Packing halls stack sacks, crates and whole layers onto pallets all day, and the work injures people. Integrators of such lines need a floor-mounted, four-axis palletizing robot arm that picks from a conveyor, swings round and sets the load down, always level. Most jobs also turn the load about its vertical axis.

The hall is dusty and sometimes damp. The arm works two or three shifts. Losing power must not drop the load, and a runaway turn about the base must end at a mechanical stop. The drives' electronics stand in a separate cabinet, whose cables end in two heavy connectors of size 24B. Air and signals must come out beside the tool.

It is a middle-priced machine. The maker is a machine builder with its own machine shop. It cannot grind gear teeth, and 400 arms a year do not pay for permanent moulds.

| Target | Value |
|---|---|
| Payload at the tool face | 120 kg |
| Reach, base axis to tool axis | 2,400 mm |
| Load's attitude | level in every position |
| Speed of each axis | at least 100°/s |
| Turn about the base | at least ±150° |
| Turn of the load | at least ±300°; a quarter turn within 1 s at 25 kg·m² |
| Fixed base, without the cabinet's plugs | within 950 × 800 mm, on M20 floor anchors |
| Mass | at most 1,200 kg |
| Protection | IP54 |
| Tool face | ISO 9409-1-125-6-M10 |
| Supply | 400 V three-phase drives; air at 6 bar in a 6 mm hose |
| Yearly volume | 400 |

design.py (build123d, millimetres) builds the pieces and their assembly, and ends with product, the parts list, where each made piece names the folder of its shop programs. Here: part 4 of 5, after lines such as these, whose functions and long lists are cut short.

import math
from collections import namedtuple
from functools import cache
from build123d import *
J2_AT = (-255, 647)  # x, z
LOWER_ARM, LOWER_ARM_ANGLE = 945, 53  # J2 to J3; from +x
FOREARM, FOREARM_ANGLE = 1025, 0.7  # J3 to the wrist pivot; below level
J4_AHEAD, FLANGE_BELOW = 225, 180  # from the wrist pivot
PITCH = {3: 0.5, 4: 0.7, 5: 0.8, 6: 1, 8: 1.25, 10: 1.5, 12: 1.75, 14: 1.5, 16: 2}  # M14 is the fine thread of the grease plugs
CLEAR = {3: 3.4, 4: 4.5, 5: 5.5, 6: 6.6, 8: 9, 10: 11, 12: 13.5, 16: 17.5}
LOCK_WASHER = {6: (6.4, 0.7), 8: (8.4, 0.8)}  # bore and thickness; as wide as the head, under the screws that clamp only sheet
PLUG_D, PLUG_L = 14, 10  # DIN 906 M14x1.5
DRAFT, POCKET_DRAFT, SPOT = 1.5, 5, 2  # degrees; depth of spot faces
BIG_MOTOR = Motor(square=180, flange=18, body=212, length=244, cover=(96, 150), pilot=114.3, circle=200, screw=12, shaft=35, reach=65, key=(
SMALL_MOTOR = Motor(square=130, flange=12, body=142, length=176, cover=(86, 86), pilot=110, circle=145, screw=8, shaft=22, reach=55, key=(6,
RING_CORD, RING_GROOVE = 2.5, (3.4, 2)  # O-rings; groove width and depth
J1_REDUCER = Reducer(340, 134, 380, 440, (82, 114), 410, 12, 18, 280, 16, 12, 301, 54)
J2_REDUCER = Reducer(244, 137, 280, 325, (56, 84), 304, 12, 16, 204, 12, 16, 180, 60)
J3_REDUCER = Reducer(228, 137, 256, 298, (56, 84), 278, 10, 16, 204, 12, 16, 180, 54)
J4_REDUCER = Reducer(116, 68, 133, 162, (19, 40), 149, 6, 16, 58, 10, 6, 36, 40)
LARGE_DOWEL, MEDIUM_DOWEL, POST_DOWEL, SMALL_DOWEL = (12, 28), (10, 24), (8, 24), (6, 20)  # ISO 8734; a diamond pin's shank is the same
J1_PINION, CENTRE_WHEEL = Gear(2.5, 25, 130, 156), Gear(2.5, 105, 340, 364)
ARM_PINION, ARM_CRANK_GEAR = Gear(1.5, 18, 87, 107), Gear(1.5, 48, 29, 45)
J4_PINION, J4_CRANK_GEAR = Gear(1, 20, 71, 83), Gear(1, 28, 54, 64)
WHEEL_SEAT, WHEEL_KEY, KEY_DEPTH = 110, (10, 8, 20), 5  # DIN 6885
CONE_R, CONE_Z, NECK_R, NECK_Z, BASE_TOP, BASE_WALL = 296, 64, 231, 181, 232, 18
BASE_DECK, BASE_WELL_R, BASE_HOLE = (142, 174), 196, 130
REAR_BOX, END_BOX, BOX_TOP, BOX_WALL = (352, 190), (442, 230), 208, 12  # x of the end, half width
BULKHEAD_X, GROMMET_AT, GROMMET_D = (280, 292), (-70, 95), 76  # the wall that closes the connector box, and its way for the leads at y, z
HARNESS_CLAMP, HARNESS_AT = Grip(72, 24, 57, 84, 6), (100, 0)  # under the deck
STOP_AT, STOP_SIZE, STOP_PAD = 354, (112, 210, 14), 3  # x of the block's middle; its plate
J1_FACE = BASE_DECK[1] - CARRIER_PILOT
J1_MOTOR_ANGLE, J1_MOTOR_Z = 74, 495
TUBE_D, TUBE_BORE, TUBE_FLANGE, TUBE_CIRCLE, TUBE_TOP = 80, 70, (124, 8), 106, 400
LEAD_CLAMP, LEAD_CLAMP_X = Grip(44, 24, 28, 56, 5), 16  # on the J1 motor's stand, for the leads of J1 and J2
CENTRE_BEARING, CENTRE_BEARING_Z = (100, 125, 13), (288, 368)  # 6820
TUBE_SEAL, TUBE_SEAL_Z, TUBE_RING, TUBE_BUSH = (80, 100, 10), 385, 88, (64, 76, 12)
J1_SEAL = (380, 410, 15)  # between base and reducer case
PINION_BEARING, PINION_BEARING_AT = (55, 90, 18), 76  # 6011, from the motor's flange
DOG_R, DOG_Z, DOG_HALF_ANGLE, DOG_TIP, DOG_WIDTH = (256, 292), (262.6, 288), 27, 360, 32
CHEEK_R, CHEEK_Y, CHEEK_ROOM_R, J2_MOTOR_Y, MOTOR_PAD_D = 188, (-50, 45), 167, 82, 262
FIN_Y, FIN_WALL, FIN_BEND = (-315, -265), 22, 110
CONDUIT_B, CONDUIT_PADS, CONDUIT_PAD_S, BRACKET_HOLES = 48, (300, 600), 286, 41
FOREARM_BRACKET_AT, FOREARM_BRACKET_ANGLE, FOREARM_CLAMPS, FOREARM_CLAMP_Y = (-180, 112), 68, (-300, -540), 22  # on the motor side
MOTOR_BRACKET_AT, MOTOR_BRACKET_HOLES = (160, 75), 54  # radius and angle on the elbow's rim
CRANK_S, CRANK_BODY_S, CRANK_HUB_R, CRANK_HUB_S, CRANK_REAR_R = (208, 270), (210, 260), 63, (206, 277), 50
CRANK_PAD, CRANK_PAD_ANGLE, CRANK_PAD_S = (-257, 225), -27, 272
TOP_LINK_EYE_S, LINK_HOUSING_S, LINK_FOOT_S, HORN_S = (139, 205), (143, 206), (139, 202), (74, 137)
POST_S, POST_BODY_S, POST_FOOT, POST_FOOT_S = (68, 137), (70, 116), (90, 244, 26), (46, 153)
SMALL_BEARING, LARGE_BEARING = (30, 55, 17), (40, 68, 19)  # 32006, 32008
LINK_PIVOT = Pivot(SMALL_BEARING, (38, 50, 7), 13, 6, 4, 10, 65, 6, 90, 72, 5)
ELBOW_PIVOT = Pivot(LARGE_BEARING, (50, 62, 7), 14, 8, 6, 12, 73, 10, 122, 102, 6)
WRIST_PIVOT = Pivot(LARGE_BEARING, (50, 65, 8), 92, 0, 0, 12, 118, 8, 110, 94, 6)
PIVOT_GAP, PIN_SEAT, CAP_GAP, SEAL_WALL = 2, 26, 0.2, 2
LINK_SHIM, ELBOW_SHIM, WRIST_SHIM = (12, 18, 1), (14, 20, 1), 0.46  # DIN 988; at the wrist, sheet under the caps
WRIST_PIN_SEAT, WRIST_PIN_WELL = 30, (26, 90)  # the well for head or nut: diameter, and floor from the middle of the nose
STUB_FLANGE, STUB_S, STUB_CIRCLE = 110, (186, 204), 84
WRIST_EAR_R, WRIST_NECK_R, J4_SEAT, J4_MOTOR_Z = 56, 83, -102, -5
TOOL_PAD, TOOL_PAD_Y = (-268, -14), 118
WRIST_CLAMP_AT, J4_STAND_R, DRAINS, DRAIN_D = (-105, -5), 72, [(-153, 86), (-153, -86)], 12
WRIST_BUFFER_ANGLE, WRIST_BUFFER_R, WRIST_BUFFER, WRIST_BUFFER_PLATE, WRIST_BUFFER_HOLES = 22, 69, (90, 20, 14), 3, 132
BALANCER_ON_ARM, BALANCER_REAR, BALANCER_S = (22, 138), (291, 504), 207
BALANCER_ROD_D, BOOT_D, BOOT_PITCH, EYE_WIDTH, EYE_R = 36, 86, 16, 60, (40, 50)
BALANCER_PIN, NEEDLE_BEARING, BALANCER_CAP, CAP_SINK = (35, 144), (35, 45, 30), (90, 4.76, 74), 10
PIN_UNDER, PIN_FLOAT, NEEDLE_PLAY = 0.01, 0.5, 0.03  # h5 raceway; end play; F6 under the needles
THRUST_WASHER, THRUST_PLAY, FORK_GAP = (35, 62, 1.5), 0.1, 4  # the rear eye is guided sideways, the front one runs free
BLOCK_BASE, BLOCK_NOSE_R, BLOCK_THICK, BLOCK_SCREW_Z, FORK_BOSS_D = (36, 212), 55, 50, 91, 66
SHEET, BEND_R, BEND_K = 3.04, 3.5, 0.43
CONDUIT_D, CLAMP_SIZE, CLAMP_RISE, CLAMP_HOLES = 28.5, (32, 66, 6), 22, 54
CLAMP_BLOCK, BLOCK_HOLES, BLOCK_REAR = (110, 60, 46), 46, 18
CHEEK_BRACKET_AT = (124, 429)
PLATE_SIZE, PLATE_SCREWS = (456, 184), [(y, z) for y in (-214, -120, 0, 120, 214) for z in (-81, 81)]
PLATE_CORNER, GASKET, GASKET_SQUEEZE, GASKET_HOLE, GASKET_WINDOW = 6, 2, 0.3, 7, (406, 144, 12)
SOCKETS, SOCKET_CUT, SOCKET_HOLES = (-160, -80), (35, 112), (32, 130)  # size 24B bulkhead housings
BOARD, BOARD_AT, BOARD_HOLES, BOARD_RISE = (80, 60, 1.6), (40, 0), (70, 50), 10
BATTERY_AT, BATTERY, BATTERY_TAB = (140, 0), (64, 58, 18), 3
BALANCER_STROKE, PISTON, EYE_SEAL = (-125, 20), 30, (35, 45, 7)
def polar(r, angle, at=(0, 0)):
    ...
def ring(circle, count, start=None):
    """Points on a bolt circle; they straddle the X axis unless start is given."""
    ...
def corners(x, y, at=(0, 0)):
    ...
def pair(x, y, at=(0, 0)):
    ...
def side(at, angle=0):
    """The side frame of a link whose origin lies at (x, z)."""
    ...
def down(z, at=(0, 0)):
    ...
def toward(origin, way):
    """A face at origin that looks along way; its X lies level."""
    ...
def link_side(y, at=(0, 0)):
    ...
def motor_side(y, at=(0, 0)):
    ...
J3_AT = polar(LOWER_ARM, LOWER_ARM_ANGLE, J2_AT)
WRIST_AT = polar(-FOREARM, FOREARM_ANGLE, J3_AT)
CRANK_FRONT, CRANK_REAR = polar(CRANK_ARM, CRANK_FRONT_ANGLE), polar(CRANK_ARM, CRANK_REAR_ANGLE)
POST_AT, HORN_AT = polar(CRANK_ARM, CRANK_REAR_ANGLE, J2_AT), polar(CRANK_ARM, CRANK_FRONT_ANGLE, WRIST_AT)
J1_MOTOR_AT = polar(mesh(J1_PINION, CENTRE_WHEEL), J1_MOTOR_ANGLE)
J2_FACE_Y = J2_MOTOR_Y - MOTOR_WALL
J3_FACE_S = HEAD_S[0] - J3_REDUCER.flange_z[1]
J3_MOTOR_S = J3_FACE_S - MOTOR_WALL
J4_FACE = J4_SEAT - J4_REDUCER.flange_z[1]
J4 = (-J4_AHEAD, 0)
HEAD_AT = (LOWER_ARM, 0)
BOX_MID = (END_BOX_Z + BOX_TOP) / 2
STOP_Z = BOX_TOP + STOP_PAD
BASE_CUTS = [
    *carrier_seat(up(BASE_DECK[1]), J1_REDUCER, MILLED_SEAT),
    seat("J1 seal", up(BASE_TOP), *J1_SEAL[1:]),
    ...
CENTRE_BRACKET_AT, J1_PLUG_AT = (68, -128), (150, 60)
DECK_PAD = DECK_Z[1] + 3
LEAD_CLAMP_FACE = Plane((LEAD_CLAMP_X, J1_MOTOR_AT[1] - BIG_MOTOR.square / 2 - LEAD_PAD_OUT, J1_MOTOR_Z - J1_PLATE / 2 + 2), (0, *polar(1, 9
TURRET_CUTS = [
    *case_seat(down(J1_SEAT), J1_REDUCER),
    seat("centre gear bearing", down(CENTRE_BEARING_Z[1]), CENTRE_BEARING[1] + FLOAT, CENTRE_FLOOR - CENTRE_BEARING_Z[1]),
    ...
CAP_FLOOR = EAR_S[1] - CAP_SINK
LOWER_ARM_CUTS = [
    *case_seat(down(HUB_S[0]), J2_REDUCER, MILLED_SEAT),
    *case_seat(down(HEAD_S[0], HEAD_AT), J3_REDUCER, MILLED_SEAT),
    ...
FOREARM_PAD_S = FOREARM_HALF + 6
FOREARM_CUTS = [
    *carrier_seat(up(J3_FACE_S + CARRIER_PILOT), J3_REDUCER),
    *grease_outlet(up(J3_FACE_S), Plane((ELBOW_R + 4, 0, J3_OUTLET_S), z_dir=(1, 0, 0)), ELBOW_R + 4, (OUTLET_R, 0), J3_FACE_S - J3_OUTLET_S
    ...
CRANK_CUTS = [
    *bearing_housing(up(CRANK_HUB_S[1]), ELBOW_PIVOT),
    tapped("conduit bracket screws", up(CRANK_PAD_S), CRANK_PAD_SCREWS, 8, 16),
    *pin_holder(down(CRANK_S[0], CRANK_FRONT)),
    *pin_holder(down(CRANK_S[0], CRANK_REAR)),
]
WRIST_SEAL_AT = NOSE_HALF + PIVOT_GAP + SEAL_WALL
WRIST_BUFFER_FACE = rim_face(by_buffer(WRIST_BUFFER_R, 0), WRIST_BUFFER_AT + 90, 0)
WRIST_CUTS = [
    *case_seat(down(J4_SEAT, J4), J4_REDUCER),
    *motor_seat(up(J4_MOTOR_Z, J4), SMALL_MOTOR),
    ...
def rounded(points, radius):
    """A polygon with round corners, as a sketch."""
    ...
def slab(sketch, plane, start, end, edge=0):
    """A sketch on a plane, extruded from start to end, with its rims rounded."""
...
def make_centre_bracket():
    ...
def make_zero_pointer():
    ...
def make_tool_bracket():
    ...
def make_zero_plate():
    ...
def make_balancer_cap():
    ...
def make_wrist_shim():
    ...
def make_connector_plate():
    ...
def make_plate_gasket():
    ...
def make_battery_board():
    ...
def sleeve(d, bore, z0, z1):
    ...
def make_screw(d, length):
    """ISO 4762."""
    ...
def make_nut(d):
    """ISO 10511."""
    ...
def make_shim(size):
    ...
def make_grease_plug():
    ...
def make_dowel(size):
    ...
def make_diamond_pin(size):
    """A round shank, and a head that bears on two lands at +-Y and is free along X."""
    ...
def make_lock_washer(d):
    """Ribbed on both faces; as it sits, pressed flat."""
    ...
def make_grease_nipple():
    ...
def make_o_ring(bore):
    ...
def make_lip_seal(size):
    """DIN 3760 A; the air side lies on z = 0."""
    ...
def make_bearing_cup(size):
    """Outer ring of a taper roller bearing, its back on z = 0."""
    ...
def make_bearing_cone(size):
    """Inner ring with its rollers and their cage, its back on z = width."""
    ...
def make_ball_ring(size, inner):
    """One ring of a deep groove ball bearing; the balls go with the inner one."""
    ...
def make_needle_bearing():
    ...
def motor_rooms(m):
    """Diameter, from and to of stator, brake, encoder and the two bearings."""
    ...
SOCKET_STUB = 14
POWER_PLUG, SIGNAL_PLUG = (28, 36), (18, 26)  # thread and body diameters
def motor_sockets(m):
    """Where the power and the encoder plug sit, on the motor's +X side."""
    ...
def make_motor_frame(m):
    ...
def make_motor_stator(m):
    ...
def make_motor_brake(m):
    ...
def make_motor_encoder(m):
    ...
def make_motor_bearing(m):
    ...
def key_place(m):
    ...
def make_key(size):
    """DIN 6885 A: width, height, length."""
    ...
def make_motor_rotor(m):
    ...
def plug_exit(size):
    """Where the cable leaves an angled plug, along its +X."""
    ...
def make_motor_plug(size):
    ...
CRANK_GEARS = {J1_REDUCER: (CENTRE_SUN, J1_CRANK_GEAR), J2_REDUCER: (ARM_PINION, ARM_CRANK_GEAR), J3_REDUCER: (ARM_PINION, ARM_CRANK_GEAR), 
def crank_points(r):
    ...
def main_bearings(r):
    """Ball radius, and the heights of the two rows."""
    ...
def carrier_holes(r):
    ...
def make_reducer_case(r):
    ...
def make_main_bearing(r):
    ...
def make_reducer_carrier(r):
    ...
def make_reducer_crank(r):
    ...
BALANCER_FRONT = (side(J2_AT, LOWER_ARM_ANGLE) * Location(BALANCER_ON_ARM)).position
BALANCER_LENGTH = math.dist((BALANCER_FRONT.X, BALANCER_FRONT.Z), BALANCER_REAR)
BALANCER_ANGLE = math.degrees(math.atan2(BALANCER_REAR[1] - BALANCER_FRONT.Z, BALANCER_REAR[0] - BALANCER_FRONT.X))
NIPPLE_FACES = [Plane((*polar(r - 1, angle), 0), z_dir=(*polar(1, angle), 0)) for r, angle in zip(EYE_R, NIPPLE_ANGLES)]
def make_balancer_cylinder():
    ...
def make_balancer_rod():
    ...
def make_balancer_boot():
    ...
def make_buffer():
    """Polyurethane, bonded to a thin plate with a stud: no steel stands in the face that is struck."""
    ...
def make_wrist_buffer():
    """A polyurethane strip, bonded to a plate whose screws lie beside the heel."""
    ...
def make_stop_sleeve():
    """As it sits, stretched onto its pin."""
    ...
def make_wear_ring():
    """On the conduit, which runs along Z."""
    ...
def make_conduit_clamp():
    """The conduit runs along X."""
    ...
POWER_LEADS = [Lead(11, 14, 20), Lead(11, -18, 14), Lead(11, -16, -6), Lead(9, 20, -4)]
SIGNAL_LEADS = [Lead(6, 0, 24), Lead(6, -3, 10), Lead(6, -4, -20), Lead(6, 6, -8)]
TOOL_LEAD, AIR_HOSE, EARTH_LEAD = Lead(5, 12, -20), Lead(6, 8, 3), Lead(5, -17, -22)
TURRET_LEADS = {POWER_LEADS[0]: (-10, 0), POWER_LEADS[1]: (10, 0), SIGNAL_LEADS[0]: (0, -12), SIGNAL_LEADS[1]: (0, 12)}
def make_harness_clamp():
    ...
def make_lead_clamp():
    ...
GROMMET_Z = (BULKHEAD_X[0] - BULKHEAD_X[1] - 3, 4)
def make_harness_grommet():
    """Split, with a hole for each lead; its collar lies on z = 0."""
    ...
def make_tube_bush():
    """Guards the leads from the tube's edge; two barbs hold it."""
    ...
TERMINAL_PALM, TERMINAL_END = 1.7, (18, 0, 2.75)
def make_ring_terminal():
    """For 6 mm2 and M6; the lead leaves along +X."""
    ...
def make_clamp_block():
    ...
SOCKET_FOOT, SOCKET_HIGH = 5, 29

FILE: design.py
@cache
def make_base_socket():
    """Bulkhead housing of size 24B with its insert and two locking levers."""
    with BuildPart() as socket:
        add(slab(panel(44, 141, 4), Plane.XY, 0, SOCKET_FOOT))
        add(slab(panel(43, 120, 4), Plane.XY, 0, SOCKET_HIGH))
        add(slab(panel(36, 112, 2), Plane.XY, 9, SOCKET_HIGH), mode=Mode.SUBTRACT)
        add(slab(panel(SOCKET_CUT[0] - 1, SOCKET_CUT[1] - 8, 2), Plane.XY, -18, 22))
        with GridLocations(11, 8, 2, 12), Locations((0, 0, 22)):
            Cylinder(1.25, 6, align=FROM_BELOW)
        for k in (1, -1):
            lever = rounded([(k * 34, 12), (k * 50, 10), (k * 78, 40), (k * 72, 46), (k * 52, 40), (k * 36, 50)], 2)
            for x in (-25, 21):
                add(slab(lever, Plane.YZ, x, x + 4))
            with Locations((0, k * 73, 40)):
                Cylinder(2.4, 46, rotation=(0, 90, 0))
        with Locations(*corners(*SOCKET_HOLES)):
            Cylinder(CLEAR[4] / 2, 2 * SOCKET_FOOT, mode=Mode.SUBTRACT)
    return socket.part


@cache
def make_air_elbow():
    """Push-in elbow with a hollow M14 stem, its hose along +X."""
    with BuildPart() as fitting:
        add(sleeve(PLUG_D, 0, -12, 0))
        with BuildSketch():
            RegularPolygon(8.5, 6, major_radius=False)
        extrude(amount=6)
        add(barrel(7.5, (5, 26), edge=2))
        with Locations(Plane((0, 0, 17), z_dir=(1, 0, 0))):
            add(barrel(7, (0, 24), edge=1))
            Cylinder(3.1, 24, align=FROM_BELOW, mode=Mode.SUBTRACT)
        add(sleeve(7, 0, -12, 20.5), mode=Mode.SUBTRACT)
    return fitting.part


def make_tool_socket():
    return spun([(0, -18), (8, -18), (8, 0), (11, 0), (11, 3), (8, 3), (8, SHEET + 18), (0, SHEET + 18)])


@cache
def make_lock_nut(d):
    with BuildPart() as nut:
        with BuildSketch():
            RegularPolygon((d + 3) / 2, 6, major_radius=False)
            Circle(d / 2, mode=Mode.SUBTRACT)
        extrude(amount=5)
    return nut.part


@cache
def make_standoff():
    return sleeve(STANDOFF_HOLE, 3, 0, BOARD_RISE)


def make_battery_pack():
    length, width, high = BATTERY
    with BuildPart() as pack:
        add(block((-length / 2, length / 2), (-width / 2, width / 2), (0, high), 2))
        add(slab(oval(width + 26, 12, 90), Plane.XY, 0, BATTERY_TAB))
        with Locations(*pair(0, width + 14)):
            Cylinder(CLEAR[4] / 2, 2 * BATTERY_TAB, mode=Mode.SUBTRACT)
    return pack.part


# ================================================================ where the copies sit
HERE = Location()
ON_ARM, ON_FOREARM, ON_CRANK = side(J2_AT, LOWER_ARM_ANGLE), side(J3_AT, FOREARM_ANGLE), side(J3_AT)
ON_REAR_LINK, ON_TOP_LINK, ON_POST = side(POST_AT, LOWER_ARM_ANGLE), side(HORN_AT, FOREARM_ANGLE), side(POST_AT)
ON_WRIST = Pos(WRIST_AT[0], 0, WRIST_AT[1])
ON_FLANGE = ON_WRIST * Pos(*J4, -FLANGE_BELOW)
ON_BALANCER = side((BALANCER_FRONT.X, BALANCER_FRONT.Z), BALANCER_ANGLE) * Pos(0, 0, BALANCER_S)
ON_STOP = Pos(STOP_AT, 0, STOP_Z)
ON_GASKET = toward((END_BOX[0], 0, BOX_MID), (1, 0, 0)).location
ON_PLATE = ON_GASKET * Pos(0, 0, GASKET - GASKET_SQUEEZE)
FLIP = Rot(180, 0, 0)
ON_BOARD = ON_PLATE * Pos(*BOARD_AT, SHEET - BOARD_RISE) * FLIP
ON_BATTERY = ON_PLATE * Pos(*BATTERY_AT, 0) * FLIP
EYES = [ON_BALANCER, ON_BALANCER * Pos(BALANCER_LENGTH, 0, 0)]
BLOCKS = [side(BALANCER_REAR) * Pos(0, 0, -FIN_Y[1]) * FLIP, side(BALANCER_REAR) * Pos(0, 0, 2 * BALANCER_S + FIN_Y[1])]


def over(place, cuts, name, grip=0):
    """Places over the holes of that name, grip above their face."""
    return [place * cut.plane.location * Pos(x, y, grip) for cut in cuts if cut.name == name for x, y in cut.points]


def at(place, points, z=0):
    return [place * Pos(x, y, z) for x, y in points]


def in_mesh(driver, gear_a, place, gear_b):
    """The place of gear b, turned so that its teeth fall between those of gear a."""
    seen = place.inverse() * driver
    tooth = (seen * Pos(1, 0, 0)).position - seen.position
    line, turn = math.degrees(math.atan2(-seen.position.Y, -seen.position.X)), math.degrees(math.atan2(tooth.Y, tooth.X))
    return place * Rot(0, 0, line + 180 + (180 + (line - turn) * gear_a.teeth) / gear_b.teeth)


REDUCERS = [J1_REDUCER, J2_REDUCER, J3_REDUCER, J4_REDUCER]
MOTOR_SIZES = [BIG_MOTOR, BIG_MOTOR, BIG_MOTOR, SMALL_MOTOR]
MOTORS = [down(J1_MOTOR_Z, J1_MOTOR_AT).location * Rot(0, 0, 90), side(J2_AT) * Pos(0, 0, -J2_MOTOR_Y), ON_FOREARM * Pos(0, 0, J3_MOTOR_S) * Rot(0, 0, 180), ON_WRIST * down(J4_MOTOR_Z, J4).location * Rot(0, 0, -90)]
CARRIERS = [Pos(0, 0, J1_FACE), side(J2_AT) * Pos(0, 0, -J2_FACE_Y), ON_FOREARM * Pos(0, 0, J3_FACE_S), ON_WRIST * Pos(*J4, J4_FACE)]
CASES = [CARRIERS[0], ON_ARM * Pos(0, 0, -J2_FACE_Y), ON_ARM * Pos(*HEAD_AT, J3_FACE_S), CARRIERS[3]]
ON_CENTRE_GEAR = in_mesh(MOTORS[0], J1_PINION, HERE, CENTRE_WHEEL)
CRANKSHAFTS = [[in_mesh(driver, CRANK_GEARS[r][0], place, CRANK_GEARS[r][1]) for place in at(carrier, crank_points(r))] for r, carrier, driver in zip(REDUCERS, CARRIERS, [ON_CENTRE_GEAR, *MOTORS[1:]])]
BALL_ROWS = [[case * Pos(0, 0, z) for z in main_bearings(r)[1]] for r, case in zip(REDUCERS, CASES)]
RING_SINK = RING_GROOVE[1] / 2
CASE_RINGS = [case * Pos(0, 0, r.flange_z[1] - RING_SINK) for r, case in zip(REDUCERS, CASES)]
CARRIER_RINGS = [carrier * Pos(0, 0, RING_SINK) for carrier in CARRIERS]
MOTOR_RINGS = [motor * Pos(0, 0, -RING_SINK) for motor in MOTORS]
MOTOR_BEARINGS = [[motor * Pos(0, 0, room[1]) for room in motor_rooms(m)[3:]] for motor, m in zip(MOTORS, MOTOR_SIZES)]
POWER_PLUGS, SIGNAL_PLUGS = ([motor * motor_sockets(m)[k][0] * Rot(0, 0, turn) for motor, m, turn in zip(MOTORS, MOTOR_SIZES, turns)] for k, turns in enumerate(((0, 90, 90, -45), (-90, 90, 90, 90))))

# link pivots: at the horn, the crank's front and rear arms, and the post
PIVOTS = [ON_WRIST * motor_side(-TOP_LINK_EYE_S[0], CRANK_FRONT).location, ON_TOP_LINK * down(CRANK_S[0], (FOREARM, 0)).location, ON_REAR_LINK * down(CRANK_S[0], HEAD_AT).location, ON_REAR_LINK * Pos(0, 0, POST_S[1])]
ELBOW = ON_CRANK * Pos(0, 0, STUB_S[1])
ON_STUB = ON_ARM * Pos(*HEAD_AT, STUB_S[1])
WRIST_ENDS = [ON_WRIST * link_side(0).location, ON_WRIST * motor_side(0).location]


def along(places, z):
    return [place * Pos(0, 0, z) for place in places]


def on_washers(places, d):
    return along(places, LOCK_WASHER[d][1])


def bearing_pairs(places, p):
    """Back to back, so that the two bear a pin that is held at one end."""
    return [b for place in along(places, p.shoulder + p.bearing[2]) for b in (place * FLIP, place * Pos(0, 0, p.spacer))]


def cap_screws(places, p):
    return [s for place in places for s in at(place, ring(p.circle, 6), p.face + p.cap)]


LINK_BEARINGS = bearing_pairs(PIVOTS, LINK_PIVOT)
LARGE_BEARINGS = bearing_pairs([ELBOW], ELBOW_PIVOT) + [end * Pos(0, 0, WRIST_CUP_AT) * FLIP for end in WRIST_ENDS]
WRIST_CAPS = along(WRIST_ENDS, WRIST_SHIM)
CENTRE_BEARINGS = [Pos(0, 0, z) for z in CENTRE_BEARING_Z]
BUFFERS = over(HERE, TURRET_CUTS, "front buffer") + over(HERE, TURRET_CUTS, "rear buffer") + over(ON_ARM, LOWER_ARM_CUTS, "elbow buffer")
GREASE_PLUGS = [*over(HERE, BASE_CUTS, "drain plug"), *over(HERE, TURRET_CUTS, "J1 grease plug"), *over(ON_ARM, LOWER_ARM_CUTS, "J2 grease plug"), *over(ON_ARM, LOWER_ARM_CUTS, "J3 grease plug"),
                *over(ON_WRIST, WRIST_CUTS, "J4 grease plug"), *over(HERE, TURRET_CUTS, "outlet plug", -1), *over(ON_FOREARM, FOREARM_CUTS, "outlet plug", -2)]
EYE_SEALS = [eye * turn * Pos(0, 0, 1 - EYE_WIDTH / 2) for eye in EYES for turn in (FLIP, HERE)]
THRUST_WASHERS = [EYES[1] * turn * Pos(0, 0, EYE_WIDTH / 2 + THRUST_PLAY) for turn in (HERE, FLIP)]
NIPPLES = [eye * face.location for eye, face in zip(EYES, NIPPLE_FACES)]
LARGE_DIAMONDS = [*over(HERE, BASE_CUTS, "carrier dowels"), *over(HERE, TURRET_CUTS, "case dowels"), *over(HERE, TURRET_CUTS, "carrier dowels"), *over(ON_FOREARM, FOREARM_CUTS, "carrier dowels")]
MEDIUM_DIAMONDS = over(ON_ARM, LOWER_ARM_CUTS, "case dowels") + over(ON_FLANGE, TOOL_FLANGE.cuts, "carrier dowels")
POST_PINS = over(HERE, TURRET_CUTS, "post dowels", -POST_DOWEL[1] / 2)  # a round one, and a diamond pin that is free toward it
ON_WRIST_BUFFER = ON_WRIST * WRIST_BUFFER_FACE.location
WRIST_BUFFER_SCREWS = over(ON_WRIST, WRIST_CUTS, "buffer screws", WRIST_BUFFER_PLATE)
TUBE_BUSHES = [Pos(0, 0, CABLE_TUBE.z0) * FLIP, Pos(0, 0, TUBE_TOP)]

ARM_BRACKETS = [ON_ARM * Pos(a, CONDUIT_B, CONDUIT_PAD_S) * Rot(0, 0, turn) for a, turn in zip(CONDUIT_PADS, (180, 0))]

ON_CRANK_BRACKET = ON_CRANK * Pos(*CRANK_PAD, CRANK_PAD_S) * Rot(0, 0, CRANK_PAD_ANGLE + 90)
ON_FOREARM_BRACKET = ON_FOREARM * Pos(*FOREARM_BRACKET_AT, -FOREARM_PAD_S) * Rot(0, 0, FOREARM_BRACKET_ANGLE) * FLIP
ON_MOTOR_BRACKET = ON_FOREARM * Pos(*polar(*MOTOR_BRACKET_AT), -FOREARM_PAD_S) * Rot(0, 0, MOTOR_BRACKET_AT[1] + 180) * FLIP
ON_CHEEK_BRACKET = link_side(FIN_Y[0], CHEEK_BRACKET_AT).location * Rot(0, 0, 180)
ON_CENTRE_BRACKET = Pos(*CENTRE_BRACKET_AT, DECK_PAD) * Rot(0, 0, 180)
ON_TOOL_BRACKET = ON_WRIST * Plane((TOOL_PAD[0], TOOL_PAD_Y, TOOL_PAD[1]), (0, 0, 1), (0, 1, 0)).location
ON_SHELF = ON_TOOL_BRACKET * flanges(TOOL_BRACKET)[1]
ON_POINTER = ON_STOP * Pos(*POINTER_AT, STOP_SIZE[2]) * Rot(0, 0, 180)
ON_ZERO_PLATE = ON_FLANGE * ZERO_FACE.location
ON_BLOCK_CLAMP = ON_CHEEK_BRACKET * flanges(CHEEK_BRACKET)[2] * Pos(CHEEK_CLAMP_X, 0, 0)
CLAMPS = [ON_CENTRE_BRACKET * flanges(CENTRE_BRACKET)[2] * Pos(CENTRE_CLAMP_X, 0, 0) * Rot(0, 0, 90) * FLIP,
          *(bracket * flanges(ARM_BRACKET)[1] * Pos(ARM_CLAMP_X, 0, SHEET) for bracket in ARM_BRACKETS),
          ON_CRANK_BRACKET * flanges(CRANK_BRACKET)[1] * Pos(CRANK_CLAMP_X, 0, SHEET),
          ON_MOTOR_BRACKET * flanges(MOTOR_BRACKET)[1] * Pos(MOTOR_CLAMP_X, 0, MOTOR_BRACKET.thick),
          *(ON_FOREARM * Pos(x, FOREARM_CLAMP_Y, -FOREARM_PAD_S) * FLIP for x in FOREARM_CLAMPS),
          ON_WRIST * motor_side(TOOL_PAD_Y, WRIST_CLAMP_AT).location]
CLAMP_SCREWS = [s for clamp in CLAMPS for s in at(clamp, pair(0, CLAMP_HOLES), CLAMP_SIZE[2])]
CLAMP_NUTS = [nut * FLIP for clamp, thick in zip(CLAMPS, [SHEET] * 4 + [MOTOR_BRACKET.thick]) for nut in at(clamp, pair(0, CLAMP_HOLES), -thick)]
ON_HARNESS_CLAMP = down(BASE_DECK[0], HARNESS_AT).location
ON_LEAD_CLAMP = LEAD_CLAMP_FACE.location
ON_GROMMET = toward((BULKHEAD_X[1], *GROMMET_AT), (1, 0, 0)).location
EARTH_TERMINALS = [*over(HERE, BASE_CUTS, "earth screw"), ON_PLATE * Pos(*EARTH_STUD) * Rot(0, 0, 90) * FLIP]
BRACKET_SCREWS = [*over(HERE, TURRET_CUTS, "conduit bracket screws", SHEET), *over(ON_ARM, LOWER_ARM_CUTS, "conduit bracket screws", SHEET), *over(ON_CRANK, CRANK_CUTS, "conduit bracket screws", SHEET), *over(ON_FOREARM, FOREARM_CUTS, "conduit bracket screws", SHEET),
                  *over(ON_FOREARM, FOREARM_CUTS, "motor bracket screws", MOTOR_BRACKET.thick)]
SMALL_BRACKET_SCREWS = [*at(ON_POINTER, pair(16, 0), SHEET), *over(HERE, TURRET_CUTS, "centre bracket screws", SHEET), *over(ON_WRIST, WRIST_CUTS, "tool bracket screws", SHEET)]
AIR_ELBOWS = [ON_PLATE * Pos(*AIR_INLET, SHEET) * Rot(0, 0, -90), *(place * FLIP for place in at(ON_SHELF, TOOL_FITTINGS))]
AIR_ELBOWS[1:] = [place * Rot(0, 0, -90) for place in AIR_ELBOWS[1:]]


# ================================================================ harness
def spot(place, x=0, y=0, z=0):
    return (place * Pos(x, y, z)).position


def heading(place, x=1, y=0, z=0):
    return spot(place, x, y, z) - place.position


def through_clamp(body, k, way=1):
    return [(body, spot(CLAMPS[k], way * x, 0, CLAMP_RISE), heading(CLAMPS[k], way)) for x in (-CLAMP_SIZE[0] / 2, CLAMP_SIZE[0] / 2)]


def way(body, point, direction):
    return body, Vector(point), Vector(direction).normalized()


def on_forearm(point, direction):
    return way("forearm", spot(ON_FOREARM, *point), heading(ON_FOREARM, *direction))


def on_wrist(point, direction):
    return way("wrist", spot(ON_WRIST, *point), direction)


# The conduit is of the slit, two-shell kind, and its clamps are hinged: the loom is laid in with its plugs on. It turns in the clamps, and does not slide.
CONDUIT_S = 372  # where the conduit crosses the axes of J2 and J3
CROSSINGS = [way("turret", (J2_AT[0] + 4, -CONDUIT_S, J2_AT[1]), (0, 0.05, 1)), way("crank", (J3_AT[0] - 8, -CONDUIT_S, J3_AT[1] + 10), (0.05, 0, 1))]
CONDUIT = [
    *through_clamp("turret", 0),
    way("turret", (58, -288, 430), (-0.05, -1, 0)),
    *(("turret", spot(ON_BLOCK_CLAMP, x, 0, -CLAMP_BLOCK[2] / 2), heading(ON_BLOCK_CLAMP)) for x in (-BLOCK_REAR, CLAMP_BLOCK[0] - BLOCK_REAR)),
    way("turret", (-198, -378, 500), (-0.55, 0, 0.83)),
    CROSSINGS[0],
    *through_clamp("lower arm", 1, -1),
    ("lower arm", spot(ON_ARM, 350, CONDUIT_B, 312), heading(ON_ARM)),
    ("lower arm", spot(ON_ARM, 550, CONDUIT_B, 312), heading(ON_ARM)),
    *through_clamp("lower arm", 2),
    ("lower arm", spot(ON_ARM, 800, 24, 358), heading(ON_ARM, 0.97, -0.2, 0.15)),
    CROSSINGS[1],
    way("crank", (J3_AT[0] - 130, -345, J3_AT[1] + 168), (-0.75, 0.2, 0.62)),
    *through_clamp("crank", 3),
    # The elbow's loop passes freely behind the forearm bracket, and ends over the J3 motor in a clamp that lies along the axis and swings
    # to both sides of the crank's clamp. The loop is 720 long; at a bend radius of 85 it needs 625 at either end of the forearm's 135 degrees.
    way("crank", (134, -162, 1760), (0.38, 0.82, 0.42)),
    way("crank", (168, -62, 1776), (0.16, 1, -0.2)),
    way("crank", (170, 38, 1708), (0, 0.7, -0.78)),
    way("crank", (172, 86, 1640), (0.15, 0.45, -1)),
    way("crank", (252, 142, 1560), (0.95, 0.35, -0.14)),
    *through_clamp("forearm", 4),
]
# The leads of J3 branch off between the two conduits. The second runs free from behind the forearm's window, loops over the wrist pivot, and ends in a clamp on the wrist.
FOREARM_CONDUIT = [*through_clamp("forearm", 5, -1), *through_clamp("forearm", 6, -1), on_forearm((-880, 2, -190), (-1, -0.05, 0)), *through_clamp("wrist", 7)]


def inside(conduit, across, u, v):
    """A lead's way along a conduit, u and v off its centre line."""
    across, points = Vector(across), []
    for body, point, direction in conduit:
        across = (across - direction * across.dot(direction)).normalized()
        points.append((body, point + across * u + direction.cross(across) * v, direction))
    return points


def to_elbow(u, v):
    return inside(CONDUIT, (1, 0, 0), u, v)


def to_wrist(u, v):
    branch = [on_forearm((-30, 140, -356), (-1, -0.2, 0)), on_forearm((-175, 75, -215), (-0.4, -0.3, 1))]
    return inside(CONDUIT + branch + FOREARM_CONDUIT, (1, 0, 0), u, v)


def through_grommet(start, lead):
    """From the connector plate through the wall of its box."""
    return [way("base", spot(ON_PLATE, *start), (-1, 0, 0)), *(way("base", spot(ON_GROMMET, lead.y, lead.x, z), (-1, 0, 0)) for z in GROMMET_Z[::-1])]


def gripped(body, place, g, y, z):
    return [(body, spot(place, k * g.length / 2, y, g.rise + z), heading(place)) for k in (-1, 1)]


def from_base(start, lead):
    """On through the clamp under the deck and up the cable tube, in which the leads twist; those of J1 and J2 are clamped again above it."""
    _, x, y = lead
    clamped = [(body, point, -direction) for body, point, direction in gripped("base", ON_HARNESS_CLAMP, HARNESS_CLAMP, -y, -x)[::-1]]
    above = gripped("turret", ON_LEAD_CLAMP, LEAD_CLAMP, *TURRET_LEADS[lead]) if lead in TURRET_LEADS else []
    return [*through_grommet(start, lead), *clamped, way("base", (x, y, CABLE_TUBE.z0 - 2), (0, 0, 1)), way("turret", (x, y, TUBE_TOP - 2), (0, 0, 1)), *above]


def into(body, plug, size):
    return [(body, spot(plug, *plug_exit(size)), heading(plug, -1))]


def power_lead(k):
    return (SOCKETS[0], 16 * k - 24, SHEET - 18)


def signal_lead(k):
    return (SOCKETS[1], 16 * k - 40, SHEET - 18)


def cable(d, finish, points):
    return {"d": d, "finish": finish, "through": [[body, [round(v, 2) for v in point], [round(v, 3) for v in direction]] for body, point, direction in points]}


def motor_lead(k, power, points):
    """From the base's socket, by those points, to a plug of motor k."""
    lead, start, plug, size = (POWER_LEADS[k], power_lead(k), POWER_PLUGS[k], POWER_PLUG) if power else (SIGNAL_LEADS[k], signal_lead(k), SIGNAL_PLUGS[k], SIGNAL_PLUG)
    return cable(lead.d, POWER if power else SIGNAL, from_base(start, lead) + points + into(MOTOR_BODIES[k], plug, size))


MOTOR_BODIES = ["turret", "turret", "forearm", "wrist"]
BOARD_PLUGS = [(30, 0), (-30, 0)]  # from the cells; to the encoders
POWER, SIGNAL, AIR, EARTH = "black rubber", "black plastic", "black plastic", "green plastic"
# Rails, all from the controller's cabinet through the two base sockets, which carry the protective earth:
#   400 V three-phase from four servo stages, 15 A rated and 45 A peak for J1 to J3, 5 and 15 A for J4: 4 x 2.5 mm2 and 4 x 1 mm2 in the power leads
#   24 V, 1.2 A for each spring-applied brake, from the cabinet's brake outputs: one more pair in each power lead
#   5 V, 0.2 A and the serial line of each absolute encoder: the signal leads
#   4.5 V, 0.1 mA backup for each encoder: cells, battery board with its fuse, signal socket, one more pair in each signal lead
#   24 V, 2 A and I/O for the tool: tool lead to the socket on the wrist; air at 6 bar: hose to one fitting beside it, the other is a spare
# Turret, forearm and wrist are earthed through their motors' frames, by the fourth core of each power lead.
# The stop buttons, the safety-rated monitor of J2 and J3 and the contactors are in the cabinet: they cut the servo stages and drop the brakes.
CABLES = [
    cable(CONDUIT_D, "black plastic", CONDUIT[:3]),
    cable(CONDUIT_D, "black plastic", CONDUIT[3:]),
    cable(CONDUIT_D, "black plastic", FOREARM_CONDUIT),
    motor_lead(0, True, []),
    motor_lead(0, False, [way("turret", (-30, 44, 664), (0, 0, 1))]),
    motor_lead(1, True, [way("turret", (-68, 80, 553), (-1, 1, 0)), way("turret", (-105, 200, 520), (-0.2, 1, 0))]),
    motor_lead(1, False, [way("turret", (-62, 60, 565), (-0.5, 1, 0)), way("turret", (-90, 240, 540), (-0.3, 1, 0))]),
    motor_lead(2, True, [way("turret", (-16, -46, 436), (0.05, -1, 0))] + to_elbow(-6, 0) + [on_forearm((-25, 160, -340), (-1, 0.1, 0.1))]),
    motor_lead(2, False, to_elbow(-1, 8.3) + [on_forearm((-25, 128, -335), (-1, -0.2, 0))]),
    motor_lead(3, True, to_wrist(5.5, 4) + [on_wrist((-150, 135, 17), (-0.5, -0.4, 0.78))]),
    motor_lead(3, False, to_wrist(7.2, -4) + [on_wrist((-205, 132, 48), (-0.8, -0.3, 0.5)), on_wrist((-300, 84, 108), (-0.2, -0.2, 1))]),
    cable(TOOL_LEAD.d, SIGNAL, from_base(signal_lead(4), TOOL_LEAD) + to_wrist(2, -2) + [on_wrist((-215, 170, -45), (-1, 0.4, -0.2)), ("wrist", spot(ON_SHELF, *TOOL_SOCKET, SHEET + 18), heading(ON_SHELF, 0, 0, -1))]),
    cable(AIR_HOSE.d, AIR, from_base((*AIR_INLET, SHEET - 12), AIR_HOSE) + to_wrist(1, -8.3) + [("wrist", spot(AIR_ELBOWS[1], 24, 0, 17), heading(AIR_ELBOWS[1], -1))]),
    *(cable(1.6, f"{colour} plastic", [("base", spot(ON_BATTERY, -BATTERY[0] / 2, 4 * y, 12), heading(ON_BATTERY, -1)), ("base", spot(ON_BOARD, BOARD_PLUGS[0][0], y, BOARD[2]), heading(ON_BOARD, 0, 0, -1))])
      for colour, y in (("red", 1.25), ("black", -1.25))),  # plus and minus, at the pitch of a JST XH plug
    # protective earth, 6 mm2, from the power socket to the base's own screw and to the plate's stud
    cable(EARTH_LEAD.d, EARTH, [*through_grommet(power_lead(-1), EARTH_LEAD), ("base", spot(EARTH_TERMINALS[0], *TERMINAL_END), heading(EARTH_TERMINALS[0], -1))]),
    cable(EARTH_LEAD.d, EARTH, [way("base", spot(ON_PLATE, *power_lead(4)), (-1, 0, 0)), way("base", spot(ON_PLATE, SOCKETS[1] - 20, 56, -50), (0, 1, 0.15)), way("base", spot(ON_PLATE, -44, 62, -22), (0.7, 0.7, 0)), ("base", spot(EARTH_TERMINALS[1], *TERMINAL_END), heading(EARTH_TERMINALS[1], -1))]),
    cable(5, "grey plastic", [("base", spot(ON_BOARD, *BOARD_PLUGS[1], BOARD[2]), heading(ON_BOARD, 0, 0, 1)), way("base", spot(ON_PLATE, -35, 20, -50), (0, -1, 0.2)), way("base", spot(ON_PLATE, *signal_lead(5)), (1, 0, 0))]),
]


if __name__ == "__main__":
    link_pin, link_cup_spacer, link_washer, link_cap = make_link_pin(), make_link_cup_spacer(), make_link_washer(), make_link_cap()
    wrist_pin, wrist_shim, wrist_cap, balancer_pin, bearing_block = make_wrist_pin(), make_wrist_shim(), make_wrist_cap(), make_balancer_pin(), make_bearing_block()
    arm_input_gear, arm_bracket = make_arm_input_gear(), make_arm_bracket()
    big, small = MOTORS[:3], MOTORS[3]
    assembly = Compound(children=[
        HERE * make_base(),  # Base-1
        HERE * make_turret(),  # Turret-1
        ON_ARM * make_lower_arm(),  # Lower arm-1
        ON_FOREARM * make_forearm(),  # Forearm-1
        ON_WRIST * make_wrist_housing(),  # Wrist housing-1
        ON_FLANGE * make_tool_flange(),  # Tool flange-1
        ON_CRANK * make_bell_crank(),  # Bell crank-1
        ON_REAR_LINK * make_rear_link(),  # Rear link-1
        ON_TOP_LINK * make_top_link(),  # Top link-1
        ON_POST * make_link_post(),  # Link post-1
        *[p * make_screw(10, 30) for p in over(HERE, TURRET_CUTS, "post screws", POST_FOOT[2] - 11)],  # Post screw
        POST_PINS[0] * make_dowel(POST_DOWEL),  # Post dowel-1
        POST_PINS[1] * Rot(0, 0, 90) * make_diamond_pin(POST_DOWEL),  # Post diamond pin-1
        *[p * make_dowel(LARGE_DOWEL) for p in over(HERE, TURRET_CUTS, "dog dowels", -LARGE_DOWEL[1] / 2)],  # Large dowel
        *[p * make_diamond_pin(LARGE_DOWEL) for p in along(LARGE_DIAMONDS, -LARGE_DOWEL[1] / 2)],  # Large diamond pin
        *[p * make_diamond_pin(MEDIUM_DOWEL) for p in along(MEDIUM_DIAMONDS, -MEDIUM_DOWEL[1] / 2)],  # Medium diamond pin
        *[p * make_diamond_pin(SMALL_DOWEL) for p in over(ON_WRIST, WRIST_CUTS, "case dowels", -SMALL_DOWEL[1] / 2)],  # Small diamond pin

        *[p * make_motor_frame(BIG_MOTOR) for p in big],  # Motor frame
        *[p * make_motor_stator(BIG_MOTOR) for p in big],  # Motor stator
        *[p * make_motor_rotor(BIG_MOTOR) for p in big],  # Motor rotor
        *[p * make_motor_brake(BIG_MOTOR) for p in big],  # Motor brake
        *[p * make_motor_encoder(BIG_MOTOR) for p in big],  # Motor encoder
        *[p * make_motor_bearing(BIG_MOTOR) for row in MOTOR_BEARINGS[:3] for p in row],  # Motor bearing
        *[p * key_place(BIG_MOTOR) * make_key(BIG_MOTOR.key) for p in big],  # Motor key
        *[p * make_o_ring(BIG_MOTOR.ring) for p in MOTOR_RINGS[:3]],  # Motor O-ring
        *[p * FLIP * make_screw(12, 35) for motor in big for p in at(motor, ring(BIG_MOTOR.circle, 4), -BIG_MOTOR.flange)],  # Motor screw
        small * make_motor_frame(SMALL_MOTOR),  # J4 motor frame-1
        small * make_motor_stator(SMALL_MOTOR),  # J4 motor stator-1
        small * make_motor_rotor(SMALL_MOTOR),  # J4 motor rotor-1
        small * make_motor_brake(SMALL_MOTOR),  # J4 motor brake-1
        small * make_motor_encoder(SMALL_MOTOR),  # J4 motor encoder-1
        *[p * make_motor_bearing(SMALL_MOTOR) for p in MOTOR_BEARINGS[3]],  # J4 motor bearing
        small * key_place(SMALL_MOTOR) * make_key(SMALL_MOTOR.key),  # J4 motor key-1
        MOTOR_RINGS[3] * make_o_ring(SMALL_MOTOR.ring),  # J4 motor O-ring-1
        *[p * make_screw(8, 25) for p in over(ON_WRIST, WRIST_CUTS, "motor screws", SMALL_MOTOR.flange)],  # J4 motor screw
        *[p * make_motor_plug(POWER_PLUG) for p in POWER_PLUGS],  # Power plug
        *[p * make_motor_plug(SIGNAL_PLUG) for p in SIGNAL_PLUGS],  # Encoder plug

        MOTORS[0] * make_j1_pinion(),  # J1 pinion-1
        MOTORS[0] * Pos(0, 0, J1_GEAR.inside[1][1]) * make_screw(8, 40),  # J1 pinion screw-1
        MOTORS[0] * Pos(0, 0, PINION_BEARING_AT) * make_ball_ring(PINION_BEARING, False),  # Pinion bearing outer ring-1
        MOTORS[0] * Pos(0, 0, PINION_BEARING_AT) * make_ball_ring(PINION_BEARING, True),  # Pinion bearing inner ring-1
        *[p * arm_input_gear for p in MOTORS[1:3]],  # Arm input gear
        *[p * make_screw(8, 60) for p in along(MOTORS[1:3], ARM_PINION.z1)],  # Arm gear screw
        small * make_j4_input_gear(),  # J4 input gear-1
        small * Pos(0, 0, J4_PINION.z1) * make_screw(6, 45),  # J4 gear screw-1
        ON_CENTRE_GEAR * make_centre_gear(),  # Centre gear-1
        ON_CENTRE_GEAR * make_centre_wheel(),  # Centre wheel-1
        ON_CENTRE_GEAR * WHEEL_KEY_FACE.location * make_key(WHEEL_KEY),  # Wheel key-1
        *[p * make_ball_ring(CENTRE_BEARING, False) for p in CENTRE_BEARINGS],  # Centre bearing outer ring
        *[p * make_ball_ring(CENTRE_BEARING, True) for p in CENTRE_BEARINGS],  # Centre bearing inner ring
        HERE * make_cable_tube(),  # Cable tube-1
        Pos(0, 0, CABLE_TUBE.z0) * make_tube_flange(),  # Tube flange-1
        *[p * FLIP * make_screw(5, 16) for p in at(HERE, ring(TUBE_CIRCLE, 4), CABLE_TUBE.z0)],  # Tube screw
        Pos(0, 0, TUBE_SEAL_Z + TUBE_SEAL[2]) * FLIP * make_lip_seal(TUBE_SEAL),  # Tube seal-1
        CARRIER_RINGS[0] * make_o_ring(TUBE_RING),  # Tube O-ring-1
        *[p * make_tube_bush() for p in TUBE_BUSHES],  # Tube bush
        Pos(0, 0, BASE_TOP) * FLIP * make_lip_seal(J1_SEAL),  # J1 seal-1

        CASES[0] * make_reducer_case(J1_REDUCER),  # J1 reducer case-1
        CARRIERS[0] * make_reducer_carrier(J1_REDUCER),  # J1 reducer carrier-1
        *[p * make_main_bearing(J1_REDUCER) for p in BALL_ROWS[0]],  # J1 main bearing
        *[p * make_reducer_crank(J1_REDUCER) for p in CRANKSHAFTS[0]],  # J1 crankshaft
        CASE_RINGS[0] * make_o_ring(J1_REDUCER.pilot),  # J1 case O-ring-1
        CARRIER_RINGS[0] * make_o_ring(J1_REDUCER.carrier_ring),  # J1 carrier O-ring-1
        *[p * make_screw(12, 55) for p in over(HERE, TURRET_CUTS, "reducer case screws", 32)],  # J1 case screw
        *[p * make_screw(16, 55) for p in over(HERE, BASE_CUTS, "carrier screw spot faces", -SPOT)],  # J1 carrier screw
        CASES[1] * make_reducer_case(J2_REDUCER),  # J2 reducer case-1
        CARRIERS[1] * make_reducer_carrier(J2_REDUCER),  # J2 reducer carrier-1
        *[p * make_main_bearing(J2_REDUCER) for p in BALL_ROWS[1]],  # J2 main bearing
        *[p * make_reducer_crank(J2_REDUCER) for p in CRANKSHAFTS[1]],  # J2 crankshaft
        CASE_RINGS[1] * make_o_ring(J2_REDUCER.pilot),  # J2 case O-ring-1
        *[p * make_screw(12, 50) for p in over(ON_ARM, LOWER_ARM_CUTS, "reducer case screws", 28)[:16]],  # J2 case screw
        *[p * make_screw(12, 70) for p in over(HERE, TURRET_CUTS, "reducer carrier screws")],  # J2 carrier screw
        CASES[2] * make_reducer_case(J3_REDUCER),  # J3 reducer case-1
        CARRIERS[2] * make_reducer_carrier(J3_REDUCER),  # J3 reducer carrier-1
        *[p * make_main_bearing(J3_REDUCER) for p in BALL_ROWS[2]],  # J3 main bearing
        *[p * make_reducer_crank(J3_REDUCER) for p in CRANKSHAFTS[2]],  # J3 crankshaft
        CASE_RINGS[2] * make_o_ring(J3_REDUCER.pilot),  # J3 case O-ring-1
        *[p * make_o_ring(J2_REDUCER.carrier_ring) for p in CARRIER_RINGS[1:3]],  # Arm carrier O-ring
        *[p * make_screw(10, 45) for p in over(ON_ARM, LOWER_ARM_CUTS, "reducer case screws", 28)[16:]],  # J3 case screw
        *[p * make_screw(12, 70) for p in over(ON_FOREARM, FOREARM_CUTS, "reducer carrier screws")],  # J3 carrier screw
        CASES[3] * make_reducer_case(J4_REDUCER),  # J4 reducer case-1
        CARRIERS[3] * make_reducer_carrier(J4_REDUCER),  # J4 reducer carrier-1
        *[p * make_main_bearing(J4_REDUCER) for p in BALL_ROWS[3]],  # J4 main bearing
        *[p * make_reducer_crank(J4_REDUCER) for p in CRANKSHAFTS[3]],  # J4 crankshaft
        CASE_RINGS[3] * make_o_ring(J4_REDUCER.pilot),  # J4 case O-ring-1
        CARRIER_RINGS[3] * make_o_ring(J4_REDUCER.carrier_ring),  # J4 carrier O-ring-1
        *[p * make_screw(6, 35) for p in over(ON_WRIST, WRIST_CUTS, "reducer case screws", 21)],  # J4 case screw
        *[p * make_screw(10, 40) for p in over(ON_FLANGE, TOOL_FLANGE.cuts, "carrier screws")],  # Flange screw
        ON_ZERO_PLATE * make_zero_plate(),  # Zero plate-1
        *[p * make_screw(4, 10) for p in at(ON_ZERO_PLATE, pair(ZERO_HOLES, 0), SHEET)],  # Zero plate screw
        *[p * make_grease_plug() for p in GREASE_PLUGS],  # Grease plug
        ON_FLANGE * FLANGE_PLUG_FACE.location * make_grease_plug(),  # Flange plug-1

        *[p * link_pin for p in PIVOTS],  # Link pin
        *[p * make_lip_seal(LINK_PIVOT.seal) for p in along(PIVOTS, PIVOT_GAP + SEAL_WALL)],  # Link seal
        *[p * make_bearing_cup(SMALL_BEARING) for p in LINK_BEARINGS],  # Link bearing cup

        *[p * make_bearing_cone(SMALL_BEARING) for p in LINK_BEARINGS],  # Link bearing cone
        *[p * make_shim(LINK_SHIM) for p in along(PIVOTS, PIN_END)],  # Link shim
        *[p * link_cup_spacer for p in along(PIVOTS, LINK_PIVOT.shoulder + SMALL_BEARING[2])],  # Link cup spacer
        *[p * link_washer for p in along(PIVOTS, stack_end(LINK_PIVOT))],  # Link washer
        *[p * make_screw(10, 100) for p in along(PIVOTS, stack_end(LINK_PIVOT) + LINK_PIVOT.washer)],  # Link pin screw
        *[p * link_cap for p in PIVOTS],  # Link cap
        *[p * make_screw(5, 16) for p in cap_screws(PIVOTS, LINK_PIVOT)],  # Link cap screw
        ON_STUB * make_elbow_stub(),  # Elbow stub-1
        *[p * make_screw(8, 25) for p in over(ON_STUB, ELBOW_STUB.cuts, "flange screws")],  # Stub screw
        ELBOW * Pos(0, 0, PIVOT_GAP + SEAL_WALL) * make_lip_seal(ELBOW_PIVOT.seal),  # Elbow seal-1
        *[p * make_bearing_cup(LARGE_BEARING) for p in LARGE_BEARINGS],  # Arm bearing cup
        *[p * make_bearing_cone(LARGE_BEARING) for p in LARGE_BEARINGS],  # Arm bearing cone
        ELBOW * Pos(0, 0, STUB_END) * make_shim(ELBOW_SHIM),  # Elbow shim-1
        ELBOW * Pos(0, 0, ELBOW_PIVOT.shoulder + LARGE_BEARING[2]) * make_elbow_cup_spacer(),  # Elbow cup spacer-1
        ELBOW * Pos(0, 0, stack_end(ELBOW_PIVOT)) * make_elbow_washer(),  # Elbow washer-1
        ELBOW * Pos(0, 0, stack_end(ELBOW_PIVOT) + ELBOW_PIVOT.washer) * make_screw(12, 45),  # Elbow washer screw-1
        ELBOW * make_elbow_cap(),  # Elbow cap-1
        *[p * make_screw(6, 20) for p in cap_screws([ELBOW], ELBOW_PIVOT) + cap_screws(WRIST_CAPS, WRIST_PIVOT)],  # Cap screw
        *[p * wrist_pin for p in WRIST_ENDS],  # Wrist pin
        WRIST_ENDS[0] * Pos(0, 0, WRIST_PIN_WELL[1]) * make_screw(12, 200),  # Wrist pin screw-1
        WRIST_ENDS[1] * Pos(0, 0, WRIST_PIN_WELL[1]) * make_nut(12),  # Wrist pin nut-1
        *[p * make_lip_seal(WRIST_PIVOT.seal) for p in along(WRIST_ENDS, WRIST_SEAL_AT)],  # Wrist seal
        *[p * wrist_shim for p in along(WRIST_ENDS, WRIST_PIVOT.face)],  # Wrist shim
        *[p * wrist_cap for p in WRIST_CAPS],  # Wrist cap

        ON_BALANCER * make_balancer_cylinder(),  # Balancer cylinder-1
        ON_BALANCER * make_balancer_rod(),  # Balancer rod-1
        ON_BALANCER * make_balancer_boot(),  # Balancer boot-1
        *[p * make_needle_bearing() for p in EYES],  # Needle bearing
        *[p * make_lip_seal(EYE_SEAL) for p in EYE_SEALS],  # Eye seal
        *[p * make_grease_nipple() for p in NIPPLES],  # Grease nipple
        *[p * make_shim(THRUST_WASHER) for p in THRUST_WASHERS],  # Thrust washer
        *[p * balancer_pin for p in (ON_ARM * Pos(*BALANCER_ON_ARM, CAP_FLOOR - BALANCER_PIN[1] / 2 - PIN_FLOAT), EYES[1] * Pos(0, 0, PIN_FLOAT / 2))],  # Balancer pin
        ON_ARM * Pos(*BALANCER_ON_ARM, CAP_FLOOR) * make_balancer_cap(),  # Balancer cap-1
        *[p * make_screw(5, 16) for p in over(ON_ARM, LOWER_ARM_CUTS, "pin cap screws", BALANCER_CAP[1])],  # Balancer cap screw
        *[p * bearing_block for p in BLOCKS],  # Bearing block
        *[p * make_screw(12, 55) for p in over(HERE, TURRET_CUTS, "bearing block screws", BLOCK_BASE[0] - SPOT)],  # Block screw

        ON_STOP * make_stop_block(),  # Stop block-1
        ON_STOP * Pos(*STOP_POST, 0) * make_stop_pin(),  # Stop pin-1
        ON_STOP * Pos(*STOP_POST, 0) * make_stop_sleeve(),  # Stop sleeve-1
        *[p * make_screw(12, 30) for p in over(ON_STOP, STOP_CUTS, "spot faces", -SPOT)],  # Stop screw
        ON_POINTER * make_zero_pointer(),  # Zero pointer-1
        Pos(0, 0, DOG_Z[0]) * make_stop_dog(),  # Stop dog-1
        *[p * make_screw(10, 40) for p in over(HERE, TURRET_CUTS, "dog screws", DOG_Z[1] - DOG_Z[0])],  # Dog screw
        *[p * make_buffer() for p in BUFFERS],  # Buffer
        ON_WRIST_BUFFER * make_wrist_buffer(),  # Wrist buffer-1
        *[p * make_lock_washer(6) for p in WRIST_BUFFER_SCREWS],  # Wrist buffer lock washer
        *[p * make_screw(6, 16) for p in on_washers(WRIST_BUFFER_SCREWS, 6)],  # Wrist buffer screw

        ON_CENTRE_BRACKET * make_centre_bracket(),  # Centre bracket-1
        ON_CHEEK_BRACKET * make_cheek_bracket(),  # Cheek bracket-1
        *[p * arm_bracket for p in ARM_BRACKETS],  # Arm bracket
        ON_CRANK_BRACKET * make_crank_bracket(),  # Crank bracket-1
        ON_FOREARM_BRACKET * make_forearm_bracket(),  # Forearm bracket-1
        ON_MOTOR_BRACKET * make_motor_bracket(),  # Motor bracket-1
        ON_TOOL_BRACKET * make_tool_bracket(),  # Tool bracket-1
        *[p * make_lock_washer(8) for p in BRACKET_SCREWS],  # Bracket lock washer
        *[p * make_screw(8, 16) for p in on_washers(BRACKET_SCREWS, 8)],  # Bracket screw
        *[p * make_lock_washer(6) for p in SMALL_BRACKET_SCREWS],  # Small bracket lock washer
        *[p * make_screw(6, 12) for p in on_washers(SMALL_BRACKET_SCREWS, 6)],  # Small bracket screw
        *[p * make_conduit_clamp() for p in CLAMPS],  # Conduit clamp
        *[p * make_screw(5, 20) for p in CLAMP_SCREWS + over(HERE, TURRET_CUTS, "lead clamp screws", CLAMP_SIZE[2])],  # Clamp screw
        *[p * make_nut(5) for p in CLAMP_NUTS],  # Clamp nut
        *[Plane(point, z_dir=direction).location * make_wear_ring() for _, point, direction in CROSSINGS],  # Wear ring
        ON_LEAD_CLAMP * make_lead_clamp(),  # Lead clamp-1
        ON_GROMMET * make_harness_grommet(),  # Harness grommet-1
        ON_HARNESS_CLAMP * make_harness_clamp(),  # Harness clamp-1
        *[p * make_screw(6, 16) for p in over(HERE, BASE_CUTS, "harness clamp screws", CLAMP_SIZE[2])],  # Harness screw
        ON_BLOCK_CLAMP * make_clamp_block(),  # Block clamp-1
        *[p * make_screw(5, 12) for p in at(ON_BLOCK_CLAMP, pair(0, BLOCK_HOLES), SHEET)],  # Block clamp screw
        *[p * make_air_elbow() for p in AIR_ELBOWS],  # Air elbow
        *[p * FLIP * make_lock_nut(PLUG_D) for p in along(AIR_ELBOWS, -SHEET)],  # Air elbow nut
        ON_SHELF * Pos(*TOOL_SOCKET, -3) * make_tool_socket(),  # Tool socket-1
        ON_SHELF * Pos(*TOOL_SOCKET, SHEET) * make_lock_nut(16),  # Tool socket nut-1

        ON_GASKET * make_plate_gasket(),  # Plate gasket-1
        ON_PLATE * make_connector_plate(),  # Connector plate-1
        *[p * make_lock_washer(6) for p in at(ON_PLATE, PLATE_SCREWS, SHEET)],  # Plate lock washer
        *[p * make_screw(6, 16) for p in on_washers(at(ON_PLATE, PLATE_SCREWS, SHEET), 6)],  # Plate screw
        *[p * make_ring_terminal() for p in EARTH_TERMINALS],  # Earth terminal
        *[p * make_screw(6, 12) for p in (EARTH_TERMINALS[0] * Pos(0, 0, TERMINAL_PALM), ON_PLATE * Pos(*EARTH_STUD, SHEET))],  # Earth screw
        EARTH_TERMINALS[1] * Pos(0, 0, TERMINAL_PALM) * make_nut(6),  # Earth nut-1
        *[p * make_base_socket() for p in at(ON_PLATE, [(y, 0) for y in SOCKETS], SHEET)],  # Base socket
        *[p * make_screw(4, 16) for p in at(ON_PLATE, SOCKET_SCREWS, SHEET + SOCKET_FOOT)],  # Socket screw
        *[p * FLIP * make_nut(4) for p in at(ON_PLATE, SOCKET_SCREWS) + at(ON_PLATE, BATTERY_SCREWS, -BATTERY_TAB)],  # Plate nut
        *[p * FLIP * make_standoff() for p in at(ON_PLATE, BOARD_SCREWS, SHEET)],  # Standoff
        ON_BOARD * make_battery_board(),  # Battery board-1
        *[p * make_screw(3, 8) for p in at(ON_BOARD, corners(*BOARD_HOLES), BOARD[2])],  # Board screw
        ON_BATTERY * make_battery_pack(),  # Battery pack-1
        *[p * make_screw(4, 12) for p in at(ON_PLATE, BATTERY_SCREWS, SHEET)],  # Battery screw
    ])

    # ============================================================ product
    YELLOW, BLACK, STEEL, DARK = "#f2b01e paint", "#26272a paint", "ground steel", "blackened steel"
    IRON, SHEET_STEEL = "ductile iron", "mild steel S235"

    def made(name, material, finish):
        return {name: {"folder": name.lower().replace(" ", "_"), "material": material, "finish": finish}}

    def bought(name, what, material, finish, grams, **more):
        return {name: {"bought": what, "material": material, "finish": finish, "grams": grams, **more}}

    def thread(male, d, start, end, pitch=None):
        return {"male": male, "d": d, "pitch": pitch or PITCH[d], "from": list(start), "to": list(end)}

    def motor_pieces(prefix, m, what, grams):
        sockets = [thread(True, size[0], spot(place, z=SOCKET_STUB), spot(place, z=2), 1) for place, size in motor_sockets(m)]
        return {**bought(f"{prefix} frame", what, "aluminium", BLACK, grams[0], threads=sockets),
                **bought(f"{prefix} stator", what, "steel and copper", "copper", grams[1]),
                **bought(f"{prefix} rotor", what, "steel", STEEL, grams[2], threads=[thread(False, m.tap, (0, 0, m.reach), (0, 0, m.reach - 24))]),
                **bought(f"{prefix} brake", what, "steel", "zinc steel", grams[3]),
                **bought(f"{prefix} encoder", what, "aluminium", "green plastic", grams[4]),
                **bought(f"{prefix} bearing", what, "bearing steel", STEEL, grams[5]),
                **bought(f"{prefix} key", "parallel key DIN6885 A {} x {} x {}, steel C45".format(*m.key), "steel C45", "bright steel", grams[6])}

    def reducer_pieces(axis, r, what, grams, finish):
        taps = [thread(False, r.carrier_screw, (x, y, 0), (x, y, 2 * r.carrier_screw + 3)) for x, y in carrier_holes(r)]
        taps += [thread(False, 5, (x, y, 0), (x, y, 12)) for x, y in ring(TUBE_CIRCLE, 4) if r is J1_REDUCER]
        return {**bought(f"{axis} reducer case", what, "hardened steel", finish, grams[0]),
                **bought(f"{axis} reducer carrier", what, "hardened steel", finish if r is J4_REDUCER else STEEL, grams[1], threads=taps),
                **bought(f"{axis} main bearing", what, "bearing steel", "chrome", grams[2]),
                **bought(f"{axis} crankshaft", what, "hardened steel", DARK, grams[3])}

    def bearing_pieces(prefix, what, grams):
        return {**bought(f"{prefix} cup", what, "bearing steel 100Cr6", STEEL, grams[0]), **bought(f"{prefix} cone", what, "bearing steel 100Cr6", STEEL, grams[1])}

    # Drive and structural screws are class 12.9, tightened to torque with threadlocker. Caps go on with flange sealant.
    SCREWS = {
        YELLOW: {"J4 case": (6, 35), "Link cap": (5, 16), "Cap": (6, 20), "Block": (12, 55), "Stop": (12, 30), "Dog": (10, 40), "Plate": (6, 16), "Post": (10, 30), "Socket": (4, 16)},
        "zinc steel": {"Bracket": (8, 16), "Small bracket": (6, 12), "Clamp": (5, 20), "Harness": (6, 16), "Block clamp": (5, 12), "Zero plate": (4, 10), "Earth": (6, 12), "Board": (3, 8), "Battery": (4, 12)},
        DARK: {"Motor": (12, 35), "J4 motor": (8, 25), "J1 pinion": (8, 40), "Arm gear": (8, 60), "J4 gear": (6, 45), "Tube": (5, 16), "J1 case": (12, 55), "J1 carrier": (16, 55), "J2 case": (12, 50), "J2 carrier": (12, 70),
               "J3 case": (10, 45), "J3 carrier": (12, 70), "Flange": (10, 40), "Link pin": (10, 100), "Stub": (8, 25), "Elbow washer": (12, 45), "Wrist pin": (12, 200), "Balancer cap": (5, 16), "Wrist buffer": (6, 16)},
    }
